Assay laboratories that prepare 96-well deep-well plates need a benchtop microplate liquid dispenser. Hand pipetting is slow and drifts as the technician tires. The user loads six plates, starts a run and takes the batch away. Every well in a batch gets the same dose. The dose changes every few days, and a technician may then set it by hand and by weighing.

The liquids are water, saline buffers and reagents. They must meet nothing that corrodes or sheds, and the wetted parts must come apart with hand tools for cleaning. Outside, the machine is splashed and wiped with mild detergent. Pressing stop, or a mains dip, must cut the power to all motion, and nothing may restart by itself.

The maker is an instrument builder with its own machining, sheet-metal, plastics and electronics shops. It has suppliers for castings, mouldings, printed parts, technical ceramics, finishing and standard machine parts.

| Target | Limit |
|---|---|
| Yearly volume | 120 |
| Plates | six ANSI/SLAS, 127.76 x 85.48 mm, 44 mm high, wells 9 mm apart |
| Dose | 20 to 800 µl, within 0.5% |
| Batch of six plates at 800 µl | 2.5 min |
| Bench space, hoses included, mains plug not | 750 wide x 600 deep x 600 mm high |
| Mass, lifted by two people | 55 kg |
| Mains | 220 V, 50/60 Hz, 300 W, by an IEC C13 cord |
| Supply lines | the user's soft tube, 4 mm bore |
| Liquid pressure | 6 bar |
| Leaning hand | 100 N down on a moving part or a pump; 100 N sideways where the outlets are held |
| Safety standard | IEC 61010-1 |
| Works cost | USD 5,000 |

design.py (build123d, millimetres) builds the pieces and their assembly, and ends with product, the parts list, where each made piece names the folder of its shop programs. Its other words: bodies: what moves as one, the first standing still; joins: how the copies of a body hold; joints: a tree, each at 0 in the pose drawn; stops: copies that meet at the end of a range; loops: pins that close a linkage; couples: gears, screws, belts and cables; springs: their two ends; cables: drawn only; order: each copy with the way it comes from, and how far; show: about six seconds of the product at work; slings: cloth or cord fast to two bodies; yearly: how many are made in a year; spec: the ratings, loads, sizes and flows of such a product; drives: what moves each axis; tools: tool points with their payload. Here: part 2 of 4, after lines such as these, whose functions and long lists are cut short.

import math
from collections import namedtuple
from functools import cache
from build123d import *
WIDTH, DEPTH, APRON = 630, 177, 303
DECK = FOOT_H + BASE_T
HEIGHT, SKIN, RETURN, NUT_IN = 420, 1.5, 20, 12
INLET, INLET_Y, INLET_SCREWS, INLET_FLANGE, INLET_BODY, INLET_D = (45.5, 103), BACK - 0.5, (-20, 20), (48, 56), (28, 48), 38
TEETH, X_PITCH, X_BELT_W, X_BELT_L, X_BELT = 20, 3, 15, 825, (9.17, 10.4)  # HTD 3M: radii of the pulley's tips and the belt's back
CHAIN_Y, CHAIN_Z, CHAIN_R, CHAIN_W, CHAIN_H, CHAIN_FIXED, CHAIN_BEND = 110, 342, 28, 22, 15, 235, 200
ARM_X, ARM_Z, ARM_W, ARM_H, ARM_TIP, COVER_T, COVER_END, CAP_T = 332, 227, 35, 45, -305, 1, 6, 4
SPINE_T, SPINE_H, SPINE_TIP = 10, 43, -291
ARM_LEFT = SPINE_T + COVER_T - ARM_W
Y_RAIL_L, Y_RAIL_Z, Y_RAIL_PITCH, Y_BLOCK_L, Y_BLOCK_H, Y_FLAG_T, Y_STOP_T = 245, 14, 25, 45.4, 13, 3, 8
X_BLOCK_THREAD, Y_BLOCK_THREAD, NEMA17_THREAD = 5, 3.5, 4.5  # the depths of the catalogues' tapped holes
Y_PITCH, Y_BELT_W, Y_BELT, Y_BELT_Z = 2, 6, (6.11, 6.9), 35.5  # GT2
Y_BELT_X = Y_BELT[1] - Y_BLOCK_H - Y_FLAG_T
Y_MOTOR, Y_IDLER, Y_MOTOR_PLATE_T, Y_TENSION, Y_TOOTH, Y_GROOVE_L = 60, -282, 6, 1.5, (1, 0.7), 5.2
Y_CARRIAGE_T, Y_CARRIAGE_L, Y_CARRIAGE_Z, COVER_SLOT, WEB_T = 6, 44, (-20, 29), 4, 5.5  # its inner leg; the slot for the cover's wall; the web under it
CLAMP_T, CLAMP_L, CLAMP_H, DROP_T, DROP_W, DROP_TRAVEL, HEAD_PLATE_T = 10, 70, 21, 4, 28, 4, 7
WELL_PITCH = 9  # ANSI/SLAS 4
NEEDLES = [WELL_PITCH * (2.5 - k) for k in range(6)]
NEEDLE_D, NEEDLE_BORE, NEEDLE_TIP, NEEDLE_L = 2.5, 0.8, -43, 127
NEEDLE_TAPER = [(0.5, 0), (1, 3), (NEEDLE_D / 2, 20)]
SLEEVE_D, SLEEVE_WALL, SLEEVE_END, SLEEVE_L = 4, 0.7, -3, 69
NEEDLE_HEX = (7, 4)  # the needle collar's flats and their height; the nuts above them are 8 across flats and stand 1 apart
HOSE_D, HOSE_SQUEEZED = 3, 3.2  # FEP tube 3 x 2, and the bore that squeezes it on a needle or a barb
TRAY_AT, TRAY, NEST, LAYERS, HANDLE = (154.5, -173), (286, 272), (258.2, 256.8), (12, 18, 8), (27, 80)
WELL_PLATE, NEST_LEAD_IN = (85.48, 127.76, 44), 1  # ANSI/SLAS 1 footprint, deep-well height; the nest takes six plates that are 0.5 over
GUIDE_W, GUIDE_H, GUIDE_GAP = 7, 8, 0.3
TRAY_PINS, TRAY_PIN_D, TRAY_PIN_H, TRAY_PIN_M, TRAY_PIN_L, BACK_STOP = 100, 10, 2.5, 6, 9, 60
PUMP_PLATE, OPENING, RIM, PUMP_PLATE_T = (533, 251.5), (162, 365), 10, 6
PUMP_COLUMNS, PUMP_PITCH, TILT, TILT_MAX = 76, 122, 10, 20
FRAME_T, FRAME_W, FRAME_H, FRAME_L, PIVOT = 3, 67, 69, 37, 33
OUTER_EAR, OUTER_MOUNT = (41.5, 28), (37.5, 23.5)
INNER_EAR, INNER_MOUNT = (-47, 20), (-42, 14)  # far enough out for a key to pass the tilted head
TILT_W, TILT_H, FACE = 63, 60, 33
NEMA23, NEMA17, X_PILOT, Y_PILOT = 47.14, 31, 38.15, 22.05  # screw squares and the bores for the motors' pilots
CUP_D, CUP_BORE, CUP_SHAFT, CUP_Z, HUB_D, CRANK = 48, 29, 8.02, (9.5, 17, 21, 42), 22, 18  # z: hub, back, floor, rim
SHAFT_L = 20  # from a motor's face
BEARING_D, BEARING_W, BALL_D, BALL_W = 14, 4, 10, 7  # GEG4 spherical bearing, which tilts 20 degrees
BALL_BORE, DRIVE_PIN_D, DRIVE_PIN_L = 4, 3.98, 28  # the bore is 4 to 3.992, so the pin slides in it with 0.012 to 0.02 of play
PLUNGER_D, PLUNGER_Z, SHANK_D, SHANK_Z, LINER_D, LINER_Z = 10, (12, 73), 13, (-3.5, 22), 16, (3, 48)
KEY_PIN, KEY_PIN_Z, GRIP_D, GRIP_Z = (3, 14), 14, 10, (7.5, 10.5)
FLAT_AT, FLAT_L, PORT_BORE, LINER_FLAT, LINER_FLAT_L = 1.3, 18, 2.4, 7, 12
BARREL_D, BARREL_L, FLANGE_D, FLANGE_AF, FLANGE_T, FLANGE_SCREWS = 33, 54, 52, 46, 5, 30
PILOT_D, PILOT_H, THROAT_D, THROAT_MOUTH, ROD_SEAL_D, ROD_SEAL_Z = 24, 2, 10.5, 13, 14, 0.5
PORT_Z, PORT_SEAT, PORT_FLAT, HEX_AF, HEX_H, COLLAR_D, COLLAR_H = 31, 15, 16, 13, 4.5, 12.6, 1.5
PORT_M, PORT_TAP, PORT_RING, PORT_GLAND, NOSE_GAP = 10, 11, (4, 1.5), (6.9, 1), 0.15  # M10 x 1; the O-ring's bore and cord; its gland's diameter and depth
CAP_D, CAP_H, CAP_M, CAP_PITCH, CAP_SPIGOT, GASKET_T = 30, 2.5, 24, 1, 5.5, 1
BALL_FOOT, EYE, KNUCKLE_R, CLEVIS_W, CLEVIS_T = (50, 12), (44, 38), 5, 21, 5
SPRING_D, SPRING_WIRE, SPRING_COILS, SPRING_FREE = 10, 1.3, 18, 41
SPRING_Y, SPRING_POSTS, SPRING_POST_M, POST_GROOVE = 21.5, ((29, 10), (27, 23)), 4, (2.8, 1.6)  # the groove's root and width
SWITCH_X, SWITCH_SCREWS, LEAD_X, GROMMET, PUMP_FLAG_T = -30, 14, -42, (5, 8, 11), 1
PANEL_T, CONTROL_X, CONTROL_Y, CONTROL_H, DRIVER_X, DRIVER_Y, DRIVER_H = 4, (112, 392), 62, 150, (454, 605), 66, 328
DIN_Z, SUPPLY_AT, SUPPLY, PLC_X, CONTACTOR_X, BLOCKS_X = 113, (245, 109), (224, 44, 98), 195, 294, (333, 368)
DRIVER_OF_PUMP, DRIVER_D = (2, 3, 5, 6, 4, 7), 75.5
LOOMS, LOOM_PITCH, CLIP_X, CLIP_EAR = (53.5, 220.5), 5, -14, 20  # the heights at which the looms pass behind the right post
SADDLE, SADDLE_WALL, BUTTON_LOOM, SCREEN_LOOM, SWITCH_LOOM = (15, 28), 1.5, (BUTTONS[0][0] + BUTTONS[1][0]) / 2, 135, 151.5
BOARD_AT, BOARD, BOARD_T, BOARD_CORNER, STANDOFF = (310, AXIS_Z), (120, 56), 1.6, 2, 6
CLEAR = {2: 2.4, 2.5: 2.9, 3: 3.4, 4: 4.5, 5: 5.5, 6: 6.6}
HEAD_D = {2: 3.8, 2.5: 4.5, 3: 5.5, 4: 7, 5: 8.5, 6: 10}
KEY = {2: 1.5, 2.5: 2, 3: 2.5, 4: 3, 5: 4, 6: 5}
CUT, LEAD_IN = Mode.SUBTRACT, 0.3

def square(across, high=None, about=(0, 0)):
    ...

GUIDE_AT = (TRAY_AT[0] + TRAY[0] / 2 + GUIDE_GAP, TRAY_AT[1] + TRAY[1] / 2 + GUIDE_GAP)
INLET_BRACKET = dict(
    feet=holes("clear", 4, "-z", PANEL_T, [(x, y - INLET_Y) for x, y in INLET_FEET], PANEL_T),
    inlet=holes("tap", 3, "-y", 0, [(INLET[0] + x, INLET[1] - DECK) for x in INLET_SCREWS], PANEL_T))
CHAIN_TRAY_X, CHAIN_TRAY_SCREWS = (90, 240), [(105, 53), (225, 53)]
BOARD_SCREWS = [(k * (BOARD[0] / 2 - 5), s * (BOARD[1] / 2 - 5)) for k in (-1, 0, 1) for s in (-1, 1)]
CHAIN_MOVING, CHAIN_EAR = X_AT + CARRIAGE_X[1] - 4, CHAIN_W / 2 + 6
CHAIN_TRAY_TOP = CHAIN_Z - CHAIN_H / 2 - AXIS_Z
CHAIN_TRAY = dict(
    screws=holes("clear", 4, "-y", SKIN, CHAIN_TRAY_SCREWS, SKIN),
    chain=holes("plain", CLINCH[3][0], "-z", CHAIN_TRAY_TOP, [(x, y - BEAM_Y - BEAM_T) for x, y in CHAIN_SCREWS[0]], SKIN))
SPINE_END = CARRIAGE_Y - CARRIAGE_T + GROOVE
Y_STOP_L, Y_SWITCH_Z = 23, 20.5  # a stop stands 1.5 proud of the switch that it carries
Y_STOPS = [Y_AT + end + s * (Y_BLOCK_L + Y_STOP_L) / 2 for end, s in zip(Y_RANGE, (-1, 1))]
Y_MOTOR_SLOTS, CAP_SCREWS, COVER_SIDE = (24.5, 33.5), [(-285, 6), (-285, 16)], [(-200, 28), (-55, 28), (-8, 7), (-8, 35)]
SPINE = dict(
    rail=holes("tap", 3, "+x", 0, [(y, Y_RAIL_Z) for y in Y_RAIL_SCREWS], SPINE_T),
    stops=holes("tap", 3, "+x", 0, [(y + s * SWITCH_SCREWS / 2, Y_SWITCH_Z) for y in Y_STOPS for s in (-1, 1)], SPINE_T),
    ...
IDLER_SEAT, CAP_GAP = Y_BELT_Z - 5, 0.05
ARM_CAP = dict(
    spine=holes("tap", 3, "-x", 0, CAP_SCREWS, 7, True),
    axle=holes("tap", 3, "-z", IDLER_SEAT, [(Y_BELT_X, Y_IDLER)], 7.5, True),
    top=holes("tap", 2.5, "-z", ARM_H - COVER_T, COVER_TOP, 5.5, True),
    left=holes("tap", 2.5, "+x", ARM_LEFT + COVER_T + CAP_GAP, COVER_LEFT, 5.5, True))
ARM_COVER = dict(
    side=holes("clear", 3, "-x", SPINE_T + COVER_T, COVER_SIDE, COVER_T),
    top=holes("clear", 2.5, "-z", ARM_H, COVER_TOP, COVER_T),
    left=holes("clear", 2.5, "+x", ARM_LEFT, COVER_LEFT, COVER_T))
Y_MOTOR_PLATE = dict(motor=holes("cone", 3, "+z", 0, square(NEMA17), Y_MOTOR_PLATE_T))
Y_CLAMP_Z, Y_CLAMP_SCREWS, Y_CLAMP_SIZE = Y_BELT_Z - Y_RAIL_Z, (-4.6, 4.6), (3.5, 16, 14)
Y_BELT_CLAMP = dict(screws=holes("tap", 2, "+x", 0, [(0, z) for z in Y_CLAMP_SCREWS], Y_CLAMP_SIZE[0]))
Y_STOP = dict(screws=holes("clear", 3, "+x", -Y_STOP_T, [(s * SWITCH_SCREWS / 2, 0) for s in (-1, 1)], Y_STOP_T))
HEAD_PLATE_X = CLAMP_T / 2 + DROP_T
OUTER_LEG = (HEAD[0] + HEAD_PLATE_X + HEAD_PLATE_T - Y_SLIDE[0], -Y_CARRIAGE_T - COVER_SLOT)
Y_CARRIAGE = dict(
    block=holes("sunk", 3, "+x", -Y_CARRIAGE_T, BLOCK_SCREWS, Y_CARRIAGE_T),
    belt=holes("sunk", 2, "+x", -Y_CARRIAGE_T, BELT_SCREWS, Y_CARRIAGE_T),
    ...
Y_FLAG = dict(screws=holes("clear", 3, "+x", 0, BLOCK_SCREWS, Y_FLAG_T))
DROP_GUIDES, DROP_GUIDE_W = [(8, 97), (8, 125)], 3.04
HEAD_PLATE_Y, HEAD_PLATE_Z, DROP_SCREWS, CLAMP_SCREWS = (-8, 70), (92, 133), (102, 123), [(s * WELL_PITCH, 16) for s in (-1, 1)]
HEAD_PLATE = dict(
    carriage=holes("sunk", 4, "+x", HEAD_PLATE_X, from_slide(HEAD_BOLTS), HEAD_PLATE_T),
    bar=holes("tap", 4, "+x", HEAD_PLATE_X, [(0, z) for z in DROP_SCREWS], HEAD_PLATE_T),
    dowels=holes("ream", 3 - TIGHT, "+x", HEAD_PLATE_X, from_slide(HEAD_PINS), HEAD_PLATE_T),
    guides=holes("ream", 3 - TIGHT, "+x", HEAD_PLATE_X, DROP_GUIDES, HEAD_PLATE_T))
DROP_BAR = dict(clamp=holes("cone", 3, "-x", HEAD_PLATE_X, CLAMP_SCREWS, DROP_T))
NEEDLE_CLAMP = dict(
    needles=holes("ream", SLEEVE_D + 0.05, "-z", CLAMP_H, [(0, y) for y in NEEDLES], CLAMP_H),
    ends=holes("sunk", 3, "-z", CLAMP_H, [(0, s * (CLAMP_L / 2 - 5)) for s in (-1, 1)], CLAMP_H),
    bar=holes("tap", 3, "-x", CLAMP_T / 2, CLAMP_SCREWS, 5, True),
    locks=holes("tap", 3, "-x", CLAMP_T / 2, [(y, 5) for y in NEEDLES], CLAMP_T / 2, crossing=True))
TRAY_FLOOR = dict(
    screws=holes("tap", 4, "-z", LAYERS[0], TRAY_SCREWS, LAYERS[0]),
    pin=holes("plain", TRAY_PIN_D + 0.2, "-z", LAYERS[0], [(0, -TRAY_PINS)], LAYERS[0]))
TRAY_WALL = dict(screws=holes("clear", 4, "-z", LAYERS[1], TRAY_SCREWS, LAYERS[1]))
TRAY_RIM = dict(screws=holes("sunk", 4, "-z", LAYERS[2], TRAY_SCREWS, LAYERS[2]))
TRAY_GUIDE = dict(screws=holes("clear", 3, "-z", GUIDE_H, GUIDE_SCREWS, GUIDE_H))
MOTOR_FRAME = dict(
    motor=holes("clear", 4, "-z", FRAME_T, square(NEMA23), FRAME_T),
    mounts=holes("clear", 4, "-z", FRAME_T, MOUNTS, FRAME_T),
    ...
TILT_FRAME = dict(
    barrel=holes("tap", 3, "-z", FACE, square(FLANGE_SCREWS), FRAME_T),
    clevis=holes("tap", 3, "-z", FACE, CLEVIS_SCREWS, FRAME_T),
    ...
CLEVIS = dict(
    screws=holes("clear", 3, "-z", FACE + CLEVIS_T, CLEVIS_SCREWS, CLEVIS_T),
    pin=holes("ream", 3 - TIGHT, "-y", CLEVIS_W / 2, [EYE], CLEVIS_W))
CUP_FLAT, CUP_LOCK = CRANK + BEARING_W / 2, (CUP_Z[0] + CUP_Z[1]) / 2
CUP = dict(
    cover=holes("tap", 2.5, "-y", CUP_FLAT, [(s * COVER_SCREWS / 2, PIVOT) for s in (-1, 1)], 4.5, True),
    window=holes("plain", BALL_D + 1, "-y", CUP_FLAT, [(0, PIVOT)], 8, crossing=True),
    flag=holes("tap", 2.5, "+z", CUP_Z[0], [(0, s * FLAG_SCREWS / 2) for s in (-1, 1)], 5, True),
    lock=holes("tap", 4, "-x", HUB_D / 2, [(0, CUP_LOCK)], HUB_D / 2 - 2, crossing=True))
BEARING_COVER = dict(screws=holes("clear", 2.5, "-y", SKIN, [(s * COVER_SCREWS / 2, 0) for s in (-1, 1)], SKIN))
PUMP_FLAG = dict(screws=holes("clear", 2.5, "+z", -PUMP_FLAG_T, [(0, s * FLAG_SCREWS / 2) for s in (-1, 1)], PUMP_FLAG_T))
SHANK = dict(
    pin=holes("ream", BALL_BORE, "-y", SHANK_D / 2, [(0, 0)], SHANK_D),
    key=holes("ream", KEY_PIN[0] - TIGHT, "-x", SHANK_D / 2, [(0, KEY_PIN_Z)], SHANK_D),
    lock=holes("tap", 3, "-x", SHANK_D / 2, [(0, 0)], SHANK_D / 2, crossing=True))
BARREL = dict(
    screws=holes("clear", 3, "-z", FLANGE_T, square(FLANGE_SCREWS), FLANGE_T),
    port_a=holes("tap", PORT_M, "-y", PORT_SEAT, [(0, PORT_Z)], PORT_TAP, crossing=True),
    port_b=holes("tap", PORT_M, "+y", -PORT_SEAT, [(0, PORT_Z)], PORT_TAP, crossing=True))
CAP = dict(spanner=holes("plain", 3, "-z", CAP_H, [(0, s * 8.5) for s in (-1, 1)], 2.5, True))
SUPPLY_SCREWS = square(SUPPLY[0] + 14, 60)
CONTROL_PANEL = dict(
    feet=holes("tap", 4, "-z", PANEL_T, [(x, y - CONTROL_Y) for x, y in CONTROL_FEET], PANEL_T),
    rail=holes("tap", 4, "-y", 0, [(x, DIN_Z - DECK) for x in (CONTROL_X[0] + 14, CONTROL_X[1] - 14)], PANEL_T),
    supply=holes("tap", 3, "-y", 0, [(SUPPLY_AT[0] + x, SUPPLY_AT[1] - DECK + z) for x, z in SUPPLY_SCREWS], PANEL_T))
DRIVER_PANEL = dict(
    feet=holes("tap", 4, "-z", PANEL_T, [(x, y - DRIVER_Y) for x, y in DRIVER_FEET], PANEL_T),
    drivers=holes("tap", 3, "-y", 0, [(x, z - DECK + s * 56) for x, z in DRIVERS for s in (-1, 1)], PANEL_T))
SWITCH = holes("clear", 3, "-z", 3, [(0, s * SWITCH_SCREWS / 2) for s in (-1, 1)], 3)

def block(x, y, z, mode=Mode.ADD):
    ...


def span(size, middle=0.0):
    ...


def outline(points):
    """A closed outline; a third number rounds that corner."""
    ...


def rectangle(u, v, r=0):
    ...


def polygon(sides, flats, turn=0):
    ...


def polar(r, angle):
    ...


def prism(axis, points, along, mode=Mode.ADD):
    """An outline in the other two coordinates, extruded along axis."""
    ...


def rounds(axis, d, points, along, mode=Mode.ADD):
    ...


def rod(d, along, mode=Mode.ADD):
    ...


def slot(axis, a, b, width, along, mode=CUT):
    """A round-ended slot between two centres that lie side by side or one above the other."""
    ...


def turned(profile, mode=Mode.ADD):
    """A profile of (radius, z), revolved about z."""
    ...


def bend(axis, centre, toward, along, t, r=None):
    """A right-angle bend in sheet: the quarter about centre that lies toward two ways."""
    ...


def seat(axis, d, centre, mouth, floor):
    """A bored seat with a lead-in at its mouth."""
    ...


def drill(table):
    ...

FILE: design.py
def make_chain_tray():
    b, (x0, x1) = 2 * SKIN, CHAIN_TRAY_X
    with BuildPart() as part:
        prism("y", [(x0, 47, 3), (x1, 47, 3), (x1, CHAIN_TRAY_TOP - b), (x0, CHAIN_TRAY_TOP - b)], (0, SKIN))
        bend("x", (-SKIN, CHAIN_TRAY_TOP - b), "+y+z", CHAIN_TRAY_X, SKIN)
        prism("z", [(x0, -SKIN), (x1, -SKIN), (x1, -36, 3), (x0, -36, 3)], (CHAIN_TRAY_TOP - SKIN, CHAIN_TRAY_TOP))
        drill(CHAIN_TRAY)
    return part.part


CHAIN_BRACKET, CHAIN_PIN, CHAIN_WALL, TONGUE_W, TIE_AT = 20, -5, 1.5, 19, 30


def make_drag_chain():
    """A one-piece band that folds between its crossbars; its origin is the centre of its bend."""
    ends = (CHAIN_FIXED - CHAIN_BRACKET - CHAIN_BEND, CHAIN_MOVING - CHAIN_BRACKET - CHAIN_BEND)
    with BuildPart() as part:
        for w, h, mode in ((CHAIN_W, CHAIN_H, Mode.ADD), (CHAIN_W - 2 * CHAIN_WALL, CHAIN_H - 2 * CHAIN_WALL, CUT)):
            revolve(outline(rectangle(span(w), span(h, CHAIN_R))).moved(Plane.YZ.location), -Axis.Y, 180, mode=mode)
            for end, z in zip(ends, (-CHAIN_R, CHAIN_R)):
                block((0, end), span(w), span(h, z), mode)
        for x in range(8, int(ends[1]) - 12, 20):
            block((x, x + 11), span(CHAIN_W - 2 * CHAIN_WALL), (CHAIN_R, CHAIN_R + CHAIN_H), CUT)
        rounds("y", 5.1, [(end + CHAIN_PIN, z) for end, z in zip(ends, (-CHAIN_R, CHAIN_R))], span(CHAIN_W), CUT)
    return part.part


def make_chain_bracket(side):
    """Its pins sit in the band's eyes; its ear lies to one side, and the leads are tied down on its tongue."""
    floor = (-CHAIN_H / 2, 2.5 - CHAIN_H / 2)
    with BuildPart() as part:
        block((0.3, CHAIN_BRACKET), (-side * CHAIN_W / 2 - side, side * (CHAIN_EAR + 4)), floor)
        for s in (-1, 1):
            block((2 * CHAIN_PIN, CHAIN_BRACKET), (s * CHAIN_W / 2, s * (CHAIN_W / 2 + 2)), span(CHAIN_H))
            rounds("y", 5, [(CHAIN_PIN, 0)], (s * (CHAIN_W / 2 - CHAIN_WALL), s * (CHAIN_W / 2 + 1)))
        block((CHAIN_BRACKET - 3, TIE_AT + 4), span(TONGUE_W), (floor[0], -2))
        rounds("z", 3.4, [(CHAIN_BRACKET - x, side * CHAIN_EAR) for x in (5, 15)], floor, CUT)
    return part.part


def make_cable_tie(across, up, corner=0):
    """A band that is drawn tight about the x axis."""
    with BuildPart() as part:
        prism("x", rectangle(span(across + 2), span(up + 2), corner + 1), span(3.6))
        block(span(4.6), (across / 2, across / 2 + 4), span(5))
        prism("x", rectangle(span(across), span(up), corner), span(3.6), CUT)
    return part.part


def make_pulley(radii, width, flange, bore, hub=None, lock=None):
    """A flanged 20-tooth timing pulley about z, its belt line at z = 0; with no hub it is an idler on two ball rows."""
    half, groove = width / 2 + 0.5, radii[0] / 5.5
    with BuildPart() as part:
        rod(2 * radii[0], (-half, half))
        rounds("z", groove, [polar(radii[0] - groove / 4, 360 * (k + 0.5) / TEETH) for k in range(TEETH)], (-half, half), CUT)
        for s in (-1, 1):
            rod(flange, (s * half, s * (half + 1)))
        if hub:
            rod(16, (half + 1, half + 1 + hub))
            rounds("x", lock, [(0, half + 1 + hub / 2)], (0, 8), CUT)
            rod(bore, (-half - 1, half + 1 + hub), CUT)
        else:
            turned(race_profile(bore, half + 1.5, 0.03, 0), CUT)
    return part.part


def race_profile(bore, half, play, inside):
    r, row = bore / 2 + 1.2 + play, half - 2.6
    flank = [(r, -half), (r, -row - 1 - play), (r + 1, -row - 1 - play), (r + 1, -row + 1 + play), (r, -row + 1 + play)]
    return [(inside, -half)] + flank + [(a, -z) for a, z in flank[::-1]] + [(inside, half)]


def make_idler_race(width, bore):
    with BuildPart() as part:
        turned(race_profile(bore, width / 2 + 2, 0, bore / 2 + 0.02))
    return part.part


def make_belt(centres, radii, width):
    """A toothed belt from x = 0 to x = centres."""
    with BuildPart() as part:
        with BuildSketch():
            with Locations((centres / 2, 0)):
                SlotCenterToCenter(centres, 2 * radii[1])
                SlotCenterToCenter(centres, 2 * radii[0], mode=CUT)
        extrude(amount=width / 2, both=True)
    return part.part


def rotor_profile(shaft, core, length, tip, play=0.0):
    """Shaft, two ball bearings and the magnet between them."""
    r, b, c = shaft / 2 + play, shaft + 2 + play, core / 2 + 5 * play
    return [(0, tip), (r, tip), (r, -3 + play), (b, -3 + play), (b, -9), (c, -9), (c, 9 - length), (b, 9 - length), (b, 3 - length - play), (0, 3 - length - play)]


PLUG, PLUG_DEPTH = [(-6, -2.5), (6, -2.5), (6, 2.5), (2, 2.5), (2, 3.3), (-2, 3.3), (-2, 2.5), (-6, 2.5)], 3
SIDE_SOCKET = [Plane((28.2, 0, -45), x_dir=(0, 1, 0), z_dir=(1, 0, 0)).location]


def end_sockets(length):
    """The motor's and the encoder's, in the rear cap."""
    return [Plane((x, 0, -length), x_dir=(0, 1, 0), z_dir=(0, 0, -1)).location for x in (-8, 8)]


def plug_noses(places, mode=CUT):
    """A plug's nose with its key and latch, or the socket that takes it."""
    for at in places:
        extrude(outline(PLUG).moved(at), PLUG_DEPTH, dir=-Plane(at).z_dir, mode=mode)
        with Locations(at):
            block(span(4), (3.3, 3.7), (0.5 - PLUG_DEPTH, 1.5 - PLUG_DEPTH), mode)


def make_motor_23(encoder=0):
    """A NEMA 23 stepper, its face on z = 0."""
    with BuildPart() as part:
        prism("z", rectangle(span(56.4), span(56.4), 4), (-56 - encoder, 0))
        for x, y in square(56.4):
            prism("z", rectangle(span(20, x), span(20, y), 5), (-56 - encoder, -5), CUT)
        rod(38.1, (0, 1.6))
        rounds("z", 5, square(NEMA23), (-5, 0), CUT)
        turned(rotor_profile(8, 34, 56, 2, 0.04), CUT)
        plug_noses(end_sockets(56 + encoder) if encoder else SIDE_SOCKET)
    return part.part


def make_motor_17():
    """A NEMA 17 stepper with its encoder, its face on z = 0."""
    with BuildPart() as part:
        prism("z", [p for k in range(4) for p in (polar(26.4, 90 * k + 37.3), polar(26.4, 90 * k + 52.7))], (-60, 0))
        rod(22, (0, 2))
        rounds("z", 3, square(NEMA17), (-NEMA17_THREAD, 0), CUT)
        turned(rotor_profile(5, 24, 42, 3, 0.04), CUT)
        plug_noses(end_sockets(60))
    return part.part


def make_rotor(shaft, core, length, tip):
    with BuildPart() as part:
        turned(rotor_profile(shaft, core, length, tip))
        block((shaft / 2 - 0.5, shaft), span(shaft), (3, tip), CUT)
    return part.part


SWITCH_SOCKET = Pos(-3, 0, 8)


def switch_plug_nose(at, mode):
    with Locations(at):
        block((0, 3), span(2.6), span(5), mode)
        block((1.5, 2.5), (1.3, 1.7), (0, 2), mode)


def make_switch(socket=False):
    """A slotted optical switch: its screws lie on the y axis and its fork opens to +x. The pumps' have a socket in their back."""
    with BuildPart() as part:
        block((-3, 10.5), span(6), (0, 12))
        prism("z", rectangle(span(6), span(20), 2.5), (0, SWITCH.depth))
        block((3.5, 10.5), span(6), (3.5, 8.5), CUT)
        drill(dict(screws=SWITCH))
        if socket:
            switch_plug_nose(SWITCH_SOCKET, CUT)
    return part.part


def make_switch_plug():
    """6.6 across its corners, so it passes the pump plate's hole, and the slit grommet goes round the lead afterwards."""
    with BuildPart() as part:
        block((-3, 0), span(3.4), span(5.6))
        switch_plug_nose(Location(), Mode.ADD)
    return part.part


# ---- Arm and Y axis
LEAD_GROOVE, LEAD_ENDS = (6, 2.5), (Y_STOPS[0], COVER_END + 8)
LEAD_WAY = [(-4, LEAD_ENDS[0]), (SPINE_T / 2, LEAD_ENDS[0]), (SPINE_T / 2, LEAD_ENDS[1]), (-4, LEAD_ENDS[1])]


def make_spine():
    """A groove in its top, under the cover, keeps the far switch's wires off the belt"""
    with BuildPart() as part:
        block((0, SPINE_T), (SPINE_TIP, SPINE_END), (0, SPINE_H))
        for a, b in zip(LEAD_WAY, LEAD_WAY[1:]):
            slot("z", a, b, LEAD_GROOVE[0], (SPINE_H - LEAD_GROOVE[1], SPINE_H))
        drill(SPINE)
    return part.part


def make_arm_cover():
    b, (x0, x1), along = 2 * COVER_T, (ARM_LEFT, ARM_LEFT + ARM_W), (ARM_TIP + CAP_T, COVER_END)
    with BuildPart() as part:
        block((x0 + b, x1 - b), along, (ARM_H - COVER_T, ARM_H))
        for x, s, out in ((x0, 1, "-x"), (x1, -1, "+x")):
            bend("y", (x + s * b, ARM_H - b), out + "+z", along, COVER_T)
            block((x, x + s * COVER_T), along, (0, ARM_H - b))
        drill(ARM_COVER)
    return part.part


CAP_STEPS, EAR_W, EAR_Z = (ARM_TIP, ARM_TIP + CAP_T, SPINE_TIP - 0.2, Y_STOPS[0] - 13), 1.5, (10, 33)


def make_arm_cap():
    """The end plate with an ear on each side, a lug for the cover and a tongue that carries the idler."""
    left, y = ARM_LEFT + COVER_T + CAP_GAP, CAP_STEPS
    side = [(0, 0, 2), (0, EAR_Z[0] - EAR_W, 2), (EAR_W, EAR_Z[0], 0.5), (EAR_W, EAR_Z[1], 0.5), (0, EAR_Z[1] + EAR_W, 2), (0, ARM_H, 2)]
    with BuildPart() as part:
        prism("y", [(ARM_LEFT + ARM_W + x, z, r) for x, z, r in side] + [(ARM_LEFT - x, z, r) for x, z, r in side[::-1]], y[0:2])
        prism("y", rectangle((left, SPINE_T - CAP_GAP), (1, ARM_H - COVER_T), 1.5), y[1:3])
        prism("y", rectangle((left, 0), (1, IDLER_SEAT), 1.5), y[2:4])
        drill(ARM_CAP)
    return part.part


def make_y_motor_plate():
    with BuildPart() as part:
        prism("z", rectangle(span(43), (19 - Y_MOTOR, 22), 3), (0, Y_MOTOR_PLATE_T))
        seat("z", Y_PILOT, (0, 0), Y_MOTOR_PLATE_T, 0)  # NEMA 17 pilot
        for y in Y_MOTOR_SLOTS:
            slot("z", (SPINE_T / 2 - Y_BELT_X, y - Y_MOTOR - Y_TENSION), (SPINE_T / 2 - Y_BELT_X, y - Y_MOTOR + Y_TENSION), CLEAR[3], (0, Y_MOTOR_PLATE_T))
        drill(Y_MOTOR_PLATE)
    return part.part


def make_y_carriage():
    """A U in one piece round the cover's left wall: its inner leg is screwed to the block through the outer one, which carries the head.
    A hand's 100 N on the needle clamp give 44 MPa in the web and 224 N on a block screw, a sixth of its preload"""
    with BuildPart() as part:
        prism("x", rectangle(span(Y_CARRIAGE_L), Y_CARRIAGE_Z, 1), (OUTER_LEG[0], 0))
        block((OUTER_LEG[1], -Y_CARRIAGE_T), span(Y_CARRIAGE_L), (Y_CARRIAGE_Z[0] + WEB_T, Y_CARRIAGE_Z[1]), CUT)
        drill(Y_CARRIAGE)
    return part.part


Y_CLAMP_GROOVES = [Y_PITCH * k for k in range(-3, 4)]


def make_y_belt_clamp():
    with BuildPart() as part:
        block((0, Y_CLAMP_SIZE[0]), span(Y_CLAMP_SIZE[1]), span(Y_CLAMP_SIZE[2]))
        for y in Y_CLAMP_GROOVES:
            slot("x", (y, -Y_GROOVE_L / 2), (y, Y_GROOVE_L / 2), Y_TOOTH[0], (0, Y_TOOTH[1]))
        drill(Y_BELT_CLAMP)
    return part.part


def make_y_flag():
    half = [(15, -14, 1), (15, -8, 1.5), (36.5, -8, 1), (36.5, 1, 1), (15, 1, 1.5), (15, 14, 1)]
    with BuildPart() as part:
        prism("x", half + [(-y, z, r) for y, z, r in half[::-1]], (0, Y_FLAG_T))
        drill(Y_FLAG)
    return part.part


def make_y_stop():
    with BuildPart() as part:
        prism("x", rectangle(span(Y_STOP_L), (-11, 6), 1), (-Y_STOP_T, 0))
        drill(Y_STOP)
    return part.part


# ---- Head
def make_head_plate():
    with BuildPart() as part:
        prism("x", rectangle(HEAD_PLATE_Y, HEAD_PLATE_Z, 2), (HEAD_PLATE_X, HEAD_PLATE_X + HEAD_PLATE_T))
        drill(HEAD_PLATE)
    return part.part


def make_drop_bar():
    """Its slots set the needles' height; the key goes in from the left, between the middle hoses."""
    with BuildPart() as part:
        prism("x", rectangle(span(DROP_W), (11, HEAD_PLATE_Z[1]), 2), (CLAMP_T / 2, HEAD_PLATE_X))
        for z in DROP_SCREWS:
            slot("x", (0, z - DROP_TRAVEL), (0, z + DROP_TRAVEL), CLEAR[4], (CLAMP_T / 2, HEAD_PLATE_X))
        for y, z in DROP_GUIDES:
            slot("x", (y, z - DROP_TRAVEL), (y, z + DROP_TRAVEL), DROP_GUIDE_W, (CLAMP_T / 2, HEAD_PLATE_X))
        drill(DROP_BAR)
    return part.part


CLAMP_SLOT_W, CLAMP_SLOT_D, CLAMP_SLOT_Z = 2.5, 3.6, 12


def make_needle_clamp():
    """The counterbored hole at each end is left free, for a needle guard or a setting gauge."""
    with BuildPart() as part:
        block(span(CLAMP_T), span(CLAMP_L), (0, CLAMP_H))
        for y in NEEDLES:
            slot("x", (y, CLAMP_SLOT_Z), (y, CLAMP_H), CLAMP_SLOT_W, (-CLAMP_T / 2, CLAMP_SLOT_D - CLAMP_T / 2))
        drill(NEEDLE_CLAMP)
    return part.part


def make_needle():
    """Its tip tapers, so that it sheds its drop."""
    with BuildPart() as part:
        turned([(NEEDLE_BORE / 2, 0), *NEEDLE_TAPER, (NEEDLE_D / 2, NEEDLE_L), (NEEDLE_BORE / 2, NEEDLE_L)])
    return part.part


def make_needle_sleeve():
    with BuildPart() as part:
        turned(rectangle((SLEEVE_D / 2 - SLEEVE_WALL, SLEEVE_D / 2), (0, SLEEVE_L)))
    return part.part


def make_needle_collar():
    """It is soldered on the needle; a hose nut screws on it and squeezes 9 of hose on the needle's end."""
    (flats, high), (neck, relief), r = NEEDLE_HEX, NUT_RELIEF, NUT_M / 2
    end = high + NUT_THREAD
    with BuildPart() as part:
        prism("z", polygon(6, flats), (0, high))
        turned([(0, high), (neck / 2, high), (neck / 2, high + relief), (r, high + relief), (r, end - 0.6), (r - 0.6, end), (0, end)])
        rod(SLEEVE_D - 2 * SLEEVE_WALL, (0, end), CUT)
    return part.part


# ---- Tray
def make_tray_floor():
    """A hole takes the front pin and a slot the rear one."""
    with BuildPart() as part:
        prism("z", rectangle(span(TRAY[0]), span(TRAY[1]), 3), (0, LAYERS[0]))
        slot("z", (0, TRAY_PINS - 1.5), (0, TRAY_PINS + 1.5), TRAY_PIN_D + 0.4, (0, LAYERS[0]))
        drill(TRAY_FLOOR)
    return part.part


def make_tray_wall():
    with BuildPart() as part:
        prism("z", rectangle(span(TRAY[0]), span(TRAY[1]), 3), (0, LAYERS[1]))
        prism("z", rectangle(span(NEST[0]), span(NEST[1]), 2), (0, LAYERS[1]), CUT)
        drill(TRAY_WALL)
    return part.part


def make_tray_rim():
    x, y, out, grip = TRAY[0] / 2, TRAY[1] / 2, TRAY[0] / 2 + HANDLE[0], HANDLE[1] / 2
    half = [(x, -y, 3), (x, -grip, 3), (out, -grip, 10), (out, grip, 10), (x, grip, 3), (x, y, 3)]
    with BuildPart() as part:
        prism("z", half + [(-a, -b, r) for a, b, r in half], (0, LAYERS[2]))
        prism("z", rectangle(span(NEST[0]), span(NEST[1]), 2), (0, LAYERS[2]), CUT)
        chamfer(part.faces().sort_by(Axis.Z)[-1].inner_wires()[0].edges(), NEST_LEAD_IN)
        drill(TRAY_RIM)
    return part.part


def make_tray_guide():
    """The tray is slid along it to the back stop, and drops on its pins there; the origin is that corner."""
    front = -APRON - GUIDE_AT[1]
    with BuildPart() as part:
        prism("z", [(0, front, 3), (GUIDE_W, front, 1), (GUIDE_W, GUIDE_W, 2), (-BACK_STOP, GUIDE_W, 1), (-BACK_STOP, 0, 1), (0, 0, 1)], (0, GUIDE_H))
        drill(TRAY_GUIDE)
    return part.part


TRAY_PIN_RELIEF, TRAY_PIN_SLOT = (4.6, 1.5), (1.5, 1.2)
TRAY_PIN_TIP = [(TRAY_PIN_M / 2 - 0.7, -TRAY_PIN_L), (TRAY_PIN_M / 2, 0.7 - TRAY_PIN_L)]
TRAY_PIN_CONE = [(TRAY_PIN_D / 2, 0.8), (TRAY_PIN_D / 2 - 1.2, TRAY_PIN_H)]


def make_tray_pin():
    """It is unscrewed when the cabinet is to slide off"""
    (neck, relief), (width, depth) = TRAY_PIN_RELIEF, TRAY_PIN_SLOT
    with BuildPart() as part:
        turned([(0, -TRAY_PIN_L), *TRAY_PIN_TIP, (TRAY_PIN_M / 2, -relief), (neck / 2, -relief), (neck / 2, 0), (TRAY_PIN_D / 2, 0), *TRAY_PIN_CONE, (0, TRAY_PIN_H)])
        block(span(TRAY_PIN_D), span(width), (TRAY_PIN_H - depth, TRAY_PIN_H), CUT)
    return part.part


def make_well_plate():
    w, l, h = WELL_PLATE
    with BuildPart() as part:
        prism("z", rectangle(span(w), span(l), 3.18), (0, 2.4))
        prism("z", rectangle(span(w - 3), span(l - 1), 1), (2.4, h))
        with BuildSketch(Plane.XY.offset(h)):
            with GridLocations(WELL_PITCH, WELL_PITCH, 8, 12):
                Rectangle(7, 7)
        extrude(amount=3 - h, mode=CUT)
    return part.part


# ---- Pump
def make_motor_frame():
    b, x, y = 2 * FRAME_T, FRAME_W / 2, FRAME_H / 2 - 2 * FRAME_T
    half = [(BALL_FOOT[0] + 5, 5, 4), (OUTER_EAR[0], 5, 2), (*OUTER_EAR, 3), (x, OUTER_EAR[1]), (x, y), (-x, y), (-x, INNER_EAR[1], 2), (*INNER_EAR, 3)]
    with BuildPart() as part:
        prism("z", half + [(p[0], -p[1], *p[2:]) for p in half[::-1]], (0, FRAME_T))
        for s, out in ((1, "+y"), (-1, "-y")):
            bend("x", (s * y, b), out + "-z", (-x, x), FRAME_T)
            prism("y", [(-x, b), (x, b), (x, FRAME_L, 5), (14, FRAME_L, 6), (0, PIVOT + 13, 12), (-14, FRAME_L, 6), (-x, FRAME_L, 5)], span(FRAME_T, s * (FRAME_H - FRAME_T) / 2))
        rod(38.4, (0, FRAME_T), CUT)  # NEMA 23 pilot
        slot("z", (LEAD_X, 0), (INNER_EAR[0] - 3, 0), GROMMET[2] + 1, (0, FRAME_T))
        drill(MOTOR_FRAME)
    return part.part

def make_tilt_frame():
    """Its origin is on the hinge."""
    b, x, y = 2 * FRAME_T, TILT_W / 2, TILT_H / 2 - 2 * FRAME_T
    with BuildPart() as part:
        block((-x, x), (-y, y), (FACE - FRAME_T, FACE))
        for s, out in ((1, "+y"), (-1, "-y")):
            bend("x", (s * y, FACE - b), out + "+z", (-x, x), FRAME_T)
            prism("y", [(-x, FACE - b), (-x, 6, 5), (0, -11, 10), (x, 6, 5), (x, FACE - b)], span(FRAME_T, s * (TILT_H - FRAME_T) / 2))
        rod(PILOT_D + 0.3, (FACE - FRAME_T, FACE), CUT)
        drill(TILT_FRAME)
    return part.part


HINGE_PLAY, SHOULDER_D, SHOULDER_L = 0.3, 5, 5  # the play on each side outlasts the bends' tolerance
BUSH_FLANGE, BUSH_D, BUSH_RIM = (FRAME_H - TILT_H) / 2 - FRAME_T - HINGE_PLAY, 7.04, 11
# Pressing closes the bore by 0.03, which leaves 0.07 of play on a land 2.5 long: a shoulder may stand 1.5 degrees askew, and the brake holds an ear within 1.
# The springs hold the shoulders on the motor's side of their bushes with 16 to 34 N, so in dosing into open wells the play doesn't reach the dose
BUSH_BORE, BUSH_LAND, BUSH_RELIEF = 5.1, 2.5, 5.4
BUSH_STEP = BUSH_LAND - BUSH_FLANGE
BUSH_OUTSIDE = [(BUSH_D / 2 - LEAD_IN, FRAME_T), (BUSH_D / 2, FRAME_T - LEAD_IN), (BUSH_D / 2, 0), (BUSH_RIM / 2, 0), (BUSH_RIM / 2, -BUSH_FLANGE)]


def make_pivot_bush():
    """Its land lies next to the tilting frame, and beyond that the bore is relieved"""
    with BuildPart() as part:
        turned(BUSH_OUTSIDE + [(BUSH_BORE / 2, -BUSH_FLANGE), (BUSH_BORE / 2, BUSH_STEP), (BUSH_RELIEF / 2, BUSH_STEP + 0.05), (BUSH_RELIEF / 2, FRAME_T)])
    return part.part


def make_shoulder_screw():
    r, top = SHOULDER_D / 2, SHOULDER_L + 2.5
    with BuildPart() as part:
        turned([(0, -FRAME_T), (1.5, -FRAME_T), (1.5, 0), (r, 0), (r, SHOULDER_L), (4.5, SHOULDER_L), (4.5, top - 0.5), (4, top), (0, top)])
        prism("z", polygon(6, 3), (top - 2, top), CUT)
    return part.part


CLEVIS_HEEL, CLEVIS_GAP, CLEVIS_ROOT = FLANGE_AF / 2 + 0.5, 4.2, 37


def make_clevis():
    with BuildPart() as part:
        block((CLEVIS_HEEL, EYE[0]), span(CLEVIS_W), (FACE, FACE + CLEVIS_T))
        rounds("y", 2 * KNUCKLE_R, [EYE], span(CLEVIS_W))
        fillet(part.edges().filter_by(Axis.Y).sort_by_distance((EYE[0] - KNUCKLE_R, 0, FACE + CLEVIS_T))[0], 3.2)
        slot("z", (CLEVIS_ROOT, 0), (EYE[0] + KNUCKLE_R, 0), CLEVIS_GAP, (FACE, EYE[1] + KNUCKLE_R))
        drill(CLEVIS)
    return part.part


def tilted(point, angle=TILT):
    """A point (x, z) of the tilting frame, in the pump's coordinates."""
    c, s = math.cos(math.radians(angle)), math.sin(math.radians(angle))
    return Vector(point[0] * c - point[1] * s, 0, PIVOT + point[0] * s + point[1] * c)


def link(angle=TILT):
    return tilted(EYE, angle) - Vector(BALL_FOOT[0], 0, BALL_FOOT[1])


FOOT_BALL, THIMBLE_AF, THIMBLE_RIM, SCALE_D, SCALE_L = 5, 11, 45, 8, 50
SPINDLE_M, SPINDLE_PITCH, SPINDLE_Z, SPINDLE_NUT = 5, 0.5, (8.5, 44), 15


def make_ball_foot():
    seat_z = FRAME_T - BALL_FOOT[1]
    with BuildPart() as part:
        Sphere(FOOT_BALL / 2)
        rod(2.4, (seat_z, 0))
        prism("z", polygon(6, 6), (seat_z, seat_z + 3))
        rod(3, (-BALL_FOOT[1], seat_z))
    return part.part


def make_micrometer_thimble():
    """Thimble and spindle turn on the foot's ball, their origin, and a screw in the hexagon locks them on it. A division is 0.02, or 1.2 microlitres."""
    bore, (root, tip) = SCALE_D / 2 + 0.04, SPINDLE_Z
    with BuildPart() as part:
        turned([(0, -3.5), (4.5, -3.5), (4.5, 2.5), (6, 3), (6, 18), (5.5, 18), (5.5, THIMBLE_RIM - 4), (4.5, THIMBLE_RIM), (bore, THIMBLE_RIM), (bore, root),
                (SPINDLE_M / 2, root), (SPINDLE_M / 2, tip), (0, tip)])
        prism("z", polygon(6, THIMBLE_AF, 30), span(5))
        Sphere(FOOT_BALL / 2 + 0.02, mode=CUT)
        turned([(0, -3.5), (2.6, -3.5), (1.8, -1.6), (0, -1.6)], CUT)
        rounds("x", 3, [(0, 0)], (0, THIMBLE_AF), CUT)
        with PolarLocations(0, 25):
            prism("y", [(4.35, THIMBLE_RIM), (6, THIMBLE_RIM), (6, THIMBLE_RIM - 3), (5.1, THIMBLE_RIM - 3)], span(0.2), CUT)
    return part.part


def make_micrometer_sleeve():
    """The spindle's nut, with the scale and its index line. Its eye, the origin, keeps it from turning."""
    r, zero = SCALE_D / 2, THIMBLE_RIM - link(0).length
    with BuildPart() as part:
        turned([(SPINDLE_M / 2, -SCALE_L), (r, -SCALE_L), (r, -11), (3, -10), (1.9, -10), (1.9, -3), (0, -3), (0, -13), (SPINDLE_M / 2, -13)])
        rounds("y", 8, [(0, 0)], span(CLEVIS_GAP - 0.2))
        rounds("y", 3.03, [(0, 0)], span(CLEVIS_GAP), CUT)
        block((r - 0.15, r), span(0.2), (zero - 17, zero + 1), CUT)
        for k in range(17):
            block((r - 0.15, r), (0, 2) if k % 5 else span(4), span(0.25, zero - k), CUT)
    return part.part


SPRING_ENDS = (Vector(SPRING_POSTS[0][0], 0, SPRING_POSTS[0][1]), tilted(SPRING_POSTS[1]))
SPRING_RUN, HOOK_REACH = SPRING_ENDS[1] - SPRING_ENDS[0], (POST_GROOVE[0] + SPRING_WIRE) / 2
SPRING_FITTED = round(SPRING_RUN.length + 2 * HOOK_REACH, 2)


def make_spring():
    r = (SPRING_D - SPRING_WIRE) / 2
    with BuildPart() as part:
        turned(rectangle(span(SPRING_WIRE, r), (1.6 * r, SPRING_FITTED - 1.6 * r)))
        with Locations((0, 0, r), (0, 0, SPRING_FITTED - r)):
            Torus(r, SPRING_WIRE / 2, rotation=(90, 0, 0))
        block(span(2 * SPRING_D), span(2 * SPRING_D), (0, SPRING_FITTED), Mode.INTERSECT)
    return part.part


CUP_FLAT_FROM, CUP_EDGE = PIVOT - 11, 0.5
CUP_BACK = [(HUB_D / 2 - CUP_EDGE, CUP_Z[0]), (HUB_D / 2, CUP_Z[0] + CUP_EDGE), (HUB_D / 2, CUP_Z[1]), (CUP_D / 2 - CUP_EDGE, CUP_Z[1]), (CUP_D / 2, CUP_Z[1] + CUP_EDGE)]
CUP_FRONT = [(CUP_D / 2 - CUP_EDGE, CUP_Z[3]), (CUP_D / 2, CUP_Z[3] - CUP_EDGE)]
CUP_INSIDE = [(CUP_BORE / 2 + CUP_EDGE, CUP_Z[3]), (CUP_BORE / 2, CUP_Z[3] - CUP_EDGE), (CUP_BORE / 2, CUP_Z[2])]
CUP_SOCKET = [(CUP_SHAFT / 2 + LEAD_IN, CUP_Z[0]), (CUP_SHAFT / 2, CUP_Z[0] + LEAD_IN), (CUP_SHAFT / 2, SHAFT_L)]


def make_cup():
    """Its blind bore stops on the shaft's tip, which takes the plunger's thrust. There the flag runs 2 from each jaw, and the plunger stays 1.8 from the gasket."""
    _, _, floor, rim = CUP_Z
    with BuildPart() as part:
        turned(CUP_BACK + CUP_FRONT[::-1] + CUP_INSIDE + [(0, floor), (0, SHAFT_L)] + CUP_SOCKET[::-1])
        block(span(CUP_D), (CUP_FLAT, CUP_D), (CUP_FLAT_FROM, rim), CUT)
        seat("y", BEARING_D, (0, PIVOT), CUP_FLAT, CUP_FLAT - BEARING_W)
        drill(CUP)
    return part.part


def make_bearing_ring():
    with BuildPart() as part:
        rod(BEARING_D, span(BEARING_W))
        Sphere(BALL_D / 2 + 0.005, mode=CUT)
    return part.part


def make_bearing_ball():
    with BuildPart() as part:
        Sphere(BALL_D / 2)
        Box(BEARING_D, BEARING_D, BALL_W, mode=Mode.INTERSECT)
        rod(BALL_BORE, span(BALL_D), CUT)
    return part.part


def make_bearing_cover():
    with BuildPart() as part:
        prism("y", rectangle(span(27), span(16), 3), (0, SKIN))
        rounds("y", BALL_D + 1.5, [(0, 0)], (0, SKIN), CUT)
        drill(BEARING_COVER)
    return part.part


def make_pump_flag():
    with BuildPart() as part:
        rod(HUB_D, (-PUMP_FLAG_T, 0))
        prism("z", rectangle(span(8), (0, 24.5), 1), (-PUMP_FLAG_T, 0))
        rod(8.5, (-PUMP_FLAG_T, 0), CUT)
        drill(PUMP_FLAG)
    return part.part


SOCKET_D = PLUNGER_D + 0.1


def make_shank():
    """A fork in its groove holds the plunger straight while the barrel is slid on or off"""
    (z0, z1), r = SHANK_Z, SHANK_D / 2
    with BuildPart() as part:
        turned([(0, z0), (r - 1, z0), (r, z0 + 1), (r, z1 - 0.3), (r - 0.3, z1), (SOCKET_D / 2 + LEAD_IN, z1), (SOCKET_D / 2, z1 - LEAD_IN),
                (SOCKET_D / 2, PLUNGER_Z[0]), (0, PLUNGER_Z[0])])
        turned(rectangle((GRIP_D / 2, r), GRIP_Z), CUT)
        drill(SHANK)
    return part.part


def make_plunger():
    """The flat on its tip opens one port at a time. Its foot is bonded in the shank astride the key pin, which sets the flat toward the drive pin"""
    (foot, tip), key = PLUNGER_Z, KEY_PIN[0] + 0.03
    with BuildPart() as part:
        rod(PLUNGER_D, PLUNGER_Z)
        chamfer(part.edges().filter_by(GeomType.CIRCLE), 0.6)
        block(span(PLUNGER_D), (FLAT_AT, PLUNGER_D), (tip - FLAT_L, tip), CUT)
        block(span(PLUNGER_D), span(key), (foot, KEY_PIN_Z + 2), CUT)
    return part.part


def make_liner():
    """The ceramic sleeve. The fittings' O-rings seal on its two flats and set its ports square, and the cap clamps it; no glue holds it."""
    (back, front), bore, r = LINER_Z, PLUNGER_D / 2 + 0.015, LINER_D / 2
    with BuildPart() as part:
        turned([(bore + 0.5, back), (r - LEAD_IN, back), (r, back + LEAD_IN), (r, front), (bore, front), (bore, back + 1)])
        for s in (-1, 1):
            block(span(LINER_D), (s * LINER_FLAT, s * LINER_D), span(LINER_FLAT_L, PORT_Z), CUT)
        rounds("y", PORT_BORE, [(0, PORT_Z)], span(LINER_D), CUT)
    return part.part


def make_rod_seal():
    """A lip seal behind the sleeve, which keeps the plunger's wet film in; its lips are drawn as they stand free"""
    inner, outer = PLUNGER_D / 2, ROD_SEAL_D / 2
    with BuildPart() as part:
        turned([(inner + 0.1, 0), (outer - 0.1, 0), (outer + 0.1, 2.2), (outer - 0.5, 2.2), ((inner + outer) / 2, 1), (inner + 0.5, 2.2), (inner - 0.15, 2.2)])
    return part.part


BARREL_BORE, BARREL_STEP = LINER_D + 0.05, LINER_Z[1] - 0.5
RING_CORD, GLAND_D, GLAND_H = 2, 21.2, 1.5  # the O-ring lies round the sleeve's end, where the gasket squeezes it by a quarter
BARREL_INSIDE = [(GLAND_D / 2, BARREL_STEP), (GLAND_D / 2, LINER_Z[1] - GLAND_H), (BARREL_BORE / 2 + LEAD_IN, LINER_Z[1] - GLAND_H), (BARREL_BORE / 2, LINER_Z[1] - GLAND_H - LEAD_IN),
                 (BARREL_BORE / 2, LINER_Z[0]), (ROD_SEAL_D / 2, LINER_Z[0]), (ROD_SEAL_D / 2, ROD_SEAL_Z)]
BARREL_OUTSIDE = [(PILOT_D / 2 - 0.4, -PILOT_H), (PILOT_D / 2, 0.4 - PILOT_H), (PILOT_D / 2, 0), (FLANGE_D / 2, 0), (FLANGE_D / 2, FLANGE_T - 0.5), (FLANGE_D / 2 - 0.5, FLANGE_T),
                  (BARREL_D / 2, FLANGE_T), (BARREL_D / 2, BARREL_L - 1.2), (BARREL_D / 2 - 1.2, BARREL_L)]


def make_barrel():
    """Its origin is the flange's seat. The throat's cone centres the plunger within 0.25 before it meets the sleeve's chamfer."""
    r, cone = CAP_M / 2, (THROAT_MOUTH - THROAT_D) / 2
    with BuildPart() as part:
        turned(BARREL_OUTSIDE + [(r, BARREL_L), (r, BARREL_STEP + 2), (r + 0.2, BARREL_STEP + 2), (r + 0.2, BARREL_STEP)]
               + BARREL_INSIDE + [(THROAT_D / 2, ROD_SEAL_Z), (THROAT_D / 2, cone - PILOT_H), (THROAT_MOUTH / 2, -PILOT_H)])
        prism("z", rectangle(span(FLANGE_AF), span(FLANGE_AF)), (-PILOT_H, BARREL_L), Mode.INTERSECT)
        for s in (-1, 1):
            block(span(BARREL_D), (s * PORT_SEAT, s * BARREL_D), span(PORT_FLAT, PORT_Z), CUT)
        drill(BARREL)
    return part.part


CAP_Z, CAP_RELIEF = LINER_Z[1] + GASKET_T + CAP_SPIGOT, (CAP_M - 1.6, 1.5)
CAP_OUTSIDE = [(CAP_M / 2 - 0.7, -CAP_SPIGOT), (CAP_M / 2, 0.7 - CAP_SPIGOT), (CAP_M / 2, -CAP_RELIEF[1]), (CAP_RELIEF[0] / 2, -CAP_RELIEF[1]), (CAP_RELIEF[0] / 2, 0),
               (CAP_D / 2, 0), (CAP_D / 2, CAP_H - 0.6), (CAP_D / 2 - 0.6, CAP_H)]


def make_cap():
    """Its flange stays 0.5 off the barrel, so the thread's whole pull clamps the gasket on the sleeve: 6 N m give 1300 N, or 10 MPa."""
    with BuildPart() as part:
        turned([(0, -CAP_SPIGOT)] + CAP_OUTSIDE + [(0, CAP_H)])
        drill(CAP)
    return part.part


def make_cap_gasket():
    with BuildPart() as part:
        rod(CAP_M - 1.4, (0, GASKET_T))
    return part.part


FITTING_RELIEF, FITTING_STEP, FITTING_CHAMFER = (8.5, 1.5), 7.5, 0.7
INLET_BORE, OUTLET_BORE, NUT_M, NUT_PITCH, NUT_THREAD, NUT_RELIEF = 2, 1.5, 6, 0.75, 5, (4.9, 1.5)
NUT_AF, NUT_H, NUT_L = 8, 6, 18
# A fitting is tightened to 5 N m with its collar on the barrel's flat, which takes all of the 2500 N; its hose nut takes 0.5 N m and can't turn it.
# Its nose then stands 0.15 off the sleeve, and the O-ring in the nose's gland is squeezed by 23% and fills 81% of it, so no thread is wetted.
# The sleeve feels only the rings' 40 N, which close its bore by 0.0003
FITTING_SEAT = PORT_SEAT + COLLAR_H
FITTING_L = FITTING_SEAT - LINER_FLAT - NOSE_GAP
FITTING_NOSE = [(PORT_M / 2 - FITTING_CHAMFER, -FITTING_L), (PORT_M / 2, FITTING_CHAMFER - FITTING_L)]
FITTING_COLLAR = [(COLLAR_D / 2, -COLLAR_H), (COLLAR_D / 2, 0)]
FITTING_GLAND = [(PORT_GLAND[0] / 2 + 0.15, -FITTING_L), (PORT_GLAND[0] / 2, 0.15 - FITTING_L), (PORT_GLAND[0] / 2, PORT_GLAND[1] - FITTING_L), (PORT_BORE / 2, PORT_GLAND[1] - FITTING_L)]
THREAD_END = -COLLAR_H - FITTING_RELIEF[1]
INLET_BARB = [(2.1, HEX_H), (2.1, 8.5), (2.5, 9), (2.5, 9.5), (2.1, 13), (2.1, 13.5), (2.5, 14), (2.5, 14.5), (1.9, 18.5)]
BARB_ROOT = HEX_H + NUT_THREAD
OUTLET_STEM = [(NUT_M / 2, HEX_H), (NUT_M / 2, BARB_ROOT - 0.6), (NUT_M / 2 - 0.6, BARB_ROOT), (1.15, BARB_ROOT), (1.15, 11.5), (1.3, 11.8), (1.3, 12.5), (1, 14.5)]  # the nut's thread and a barb


def make_fitting(stem, bore, relief=None):
    neck = FITTING_RELIEF[0] / 2
    with BuildPart() as part:
        prism("z", polygon(6, HEX_AF), (0, HEX_H))
        turned([(0, -FITTING_L)] + FITTING_NOSE + [(PORT_M / 2, THREAD_END), (neck, THREAD_END), (neck, -COLLAR_H)] + FITTING_COLLAR + [(0, 0)])
        turned([(0, HEX_H)] + stem + [(0, stem[-1][1])])
        turned([(0, -FITTING_L)] + FITTING_GLAND + [(PORT_BORE / 2, FITTING_STEP), (bore / 2, FITTING_STEP + 0.15), (bore / 2, stem[-1][1]), (0, stem[-1][1])], CUT)
        if relief:
            turned(rectangle((relief[0] / 2, NUT_M), (HEX_H, HEX_H + relief[1])), CUT)
    return part.part


def make_inlet_fitting():
    return make_fitting(INLET_BARB, INLET_BORE)


def make_outlet_fitting():
    return make_fitting(OUTLET_STEM, OUTLET_BORE, NUT_RELIEF)


def make_hose_nut():
    """Its bore squeezes the hose's wall on the barb by a quarter, and its nose keeps the hose from kinking."""
    with BuildPart() as part:
        prism("z", polygon(6, NUT_AF), (0, NUT_H))
        rod(HOSE_SQUEEZED + 1, (NUT_H, NUT_L))
        rod(NUT_M, (0, NUT_THREAD + 0.2), CUT)
        rod(HOSE_SQUEEZED, (0, NUT_L), CUT)
    return part.part


# ---- Electrics
def make_panel(x, height, table, window=None):
    """It is screwed to the base, and comes out through the back with all that it carries."""
    b = 2 * PANEL_T
    with BuildPart() as part:
        prism("y", [(x[0], b), (x[1], b), (x[1], height, 5), (x[0], height, 5)], (-PANEL_T, 0))
        bend("x", (-b, b), "+y-z", x, PANEL_T)
        prism("z", [(x[0], -b), (x[1], -b), (x[1], -28, 4), (x[0], -28, 4)], (0, PANEL_T))
        if window:
            prism("y", window, (-PANEL_T, 0), CUT)
        drill(table)
    return part.part


def make_control_panel():
    return make_panel(CONTROL_X, CONTROL_H, CONTROL_PANEL)


def make_driver_panel():
    return make_panel(DRIVER_X, DRIVER_H, DRIVER_PANEL)


def make_inlet_bracket():
    z = INLET[1] - DECK
    return make_panel(span(INLET_FLANGE[0], INLET[0]), z + INLET_FLANGE[1] / 2 + 6, INLET_BRACKET, rectangle(span(INLET_BODY[0] + 0.6, INLET[0]), span(INLET_BODY[1] + 0.6, z), 1))


def make_din_rail():  # EN 60715, 35 x 7.5
    half = [(0, 13.5), (6.5, 13.5), (6.5, 17.5), (7.5, 17.5), (7.5, 12.5), (1, 12.5)]
    with BuildPart() as part:
        prism("x", half + [(y, -z) for y, z in half[::-1]], (CONTROL_X[0] + 4, CONTROL_X[1] - 4))
        rounds("y", 4.5, [(p.X, 0) for p in CONTROL_PANEL["rail"].points], (0, 1), CUT)
    return part.part


def make_rail_unit(w, deep, h):
    """A unit that clips on the DIN rail, with a stepped front and a row of terminals above and below."""
    with BuildPart() as part:
        block(span(w), (1.5, deep - 10), span(h))
        block(span(w), (deep - 10, deep), span(h - 20))
        block(span(w), (6.5, 7.5), span(35), CUT)
        block(span(w), (1.5, 6.5), span(33.6), CUT)
        count = int(w // 8)
        rounds("y", 4, [(8 * (k - (count - 1) / 2), s * (h / 2 - 5)) for k in range(count) for s in (-1, 1)], (deep - 12, deep - 10), CUT)
    return part.part


def make_supply():
    """A potted unit with a sheathed cord and flying leads; it has no terminals to touch."""
    length, deep, high = SUPPLY
    with BuildPart() as part:
        for s in (-1, 1):
            block(span(length + 26), (-2.5, 0), span(20, 30 * s))
        prism("x", rectangle((-deep, 0), span(high), 4), span(length))
        rounds("y", 3.4, SUPPLY_SCREWS, (-2.5, 0), CUT)
    return part.part


def make_driver(encoder):
    with BuildPart() as part:
        block(span(33), (0, 3), span(118))
        block(span(33), (0, DRIVER_D - 10), span(102))
        for k in range(6):
            block((-16.5, -10), span(5, 10 + 9.5 * k), span(102), CUT)
        for z in [(18, 42), (-42, -8)] + [(0, 14)] * encoder:
            block(span(10), (DRIVER_D - 10, DRIVER_D), z)
        rounds("y", 3.6, [(0, -56), (0, 56)], (0, 3), CUT)
    return part.part


def make_sensor_board():
    with BuildPart() as part:
        prism("z", rectangle(span(BOARD[0]), span(BOARD[1]), BOARD_CORNER), (0, BOARD_T))
        rounds("z", 3.2, BOARD_SCREWS, (0, BOARD_T), CUT)
    return part.part


def make_grommet():
    bore, neck, rim = (d / 2 for d in GROMMET)
    with BuildPart() as part:
        turned([(bore, 1), (rim, 1), (rim, 0), (neck, 0), (neck, -PUMP_PLATE_T), (rim, -PUMP_PLATE_T), (neck - 0.5, -PUMP_PLATE_T - 1.5), (bore, -PUMP_PLATE_T - 1.5)])
    return part.part


def make_cable_clip():
    """Its origin is its screw."""
    with BuildPart() as part:
        prism("x", [(0, 5), (0, -8), (13.6, -8, 1), (13.6, -CLIP_EAR - 11, 1), (0, -CLIP_EAR - 11), (0, -CLIP_EAR - 12.5), (15.1, -CLIP_EAR - 12.5, 2.5), (15.1, -6.5, 2.5), (1.5, -6.5), (1.5, 5)], span(10))
        rounds("y", CLEAR[4], [(0, 0)], (0, 1.5), CUT)
    return part.part


def make_saddle():
    """It sticks on z = 0, and the wires run through it along y."""
    (w, h), t = SADDLE, SADDLE_WALL
    with BuildPart() as part:
        block(span(w + 2 * t), span(14), (0, t))
        prism("y", [(-w / 2 - t, t), (w / 2 + t, t), (w / 2 + t, h + 2 * t, 3), (-w / 2 - t, h + 2 * t, 3)], span(5))
        prism("y", rectangle(span(w), (t, h + t), 1.5), span(5), CUT)
    return part.part


def make_plug():
    """A motor's plug; it stands on its socket's mouth."""
    with BuildPart() as part:
        plug_noses([Location()], Mode.ADD)
        prism("z", PLUG, (0, 4))
        block(span(14), span(6), (4, 5))
    return part.part


def make_standoff():
    with BuildPart() as part:
        prism("z", polygon(6, 5.5), (0, STANDOFF))
        rod(3, (-6, 0))
        rod(3, (1, STANDOFF), CUT)
    return part.part


# ---- Standard parts
CAP_SCREW, BUTTON_SCREW, FLAT_SCREW, SET_SCREW, SPRING_POST = "ISO4762", "ISO7380", "ISO10642", "ISO4026", "grooved spring post"


@cache
def make_screw(standard, m, length):
    tip, r, head = [(0, -length), (0.38 * m, -length), (m / 2, 0.12 * m - length)], m / 2, HEAD_D[m] / 2
    with BuildPart() as part:
        if standard == CAP_SCREW:
            top, key = m, KEY[m]
            turned(tip + [(r, 0), (head, 0), (head, 0.9 * m), (0.9 * head, m), (0, m)])
        elif standard in (BUTTON_SCREW, SPRING_POST):
            top, key = 0.55 * m, 0.62 * m
            turned(tip + [(r, 0), (0.95 * m, 0), (0.95 * m, 0.1 * m), (0.74 * m, 0.38 * m, 0.8 * m), (0.39 * m, top), (0, top)])
        elif standard == FLAT_SCREW:
            top, key = 0, 0.62 * m
            turned(tip + [(r, -0.62 * m), (1.12 * m, 0), (0, 0)])
        else:
            top, key = 0, m / 2
            turned(tip + [(r, 0), (0, 0)])
        prism("z", polygon(6, key), (top - 0.45 * m, top), CUT)
        if standard == SPRING_POST:
            turned(rectangle((POST_GROOVE[0] / 2, r), span(POST_GROOVE[1], 3 - length)), CUT)
    return part.part


def make_dowel(d, length):
    with BuildPart() as part:
        rod(d, (0, length))
        chamfer(part.edges().filter_by(GeomType.CIRCLE), d / 10)
    return part.part


def make_nut(m, flats, high):
    with BuildPart() as part:
        prism("z", polygon(6, flats), (0, high))
        rod(m, (0, high), CUT)
    return part.part


def make_washer(bore, d, t):
    with BuildPart() as part:
        turned(rectangle((bore / 2, d / 2), (0, t)))
    return part.part


def make_lock_nut():
    with BuildPart() as part:
        prism("z", polygon(6, 7), (0, 3.2))
        turned([(0, 3.2), (3.3, 3.2), (3.3, 4.5), (2.8, 5), (0, 5)])
        rod(4, (0, 5), CUT)
    return part.part
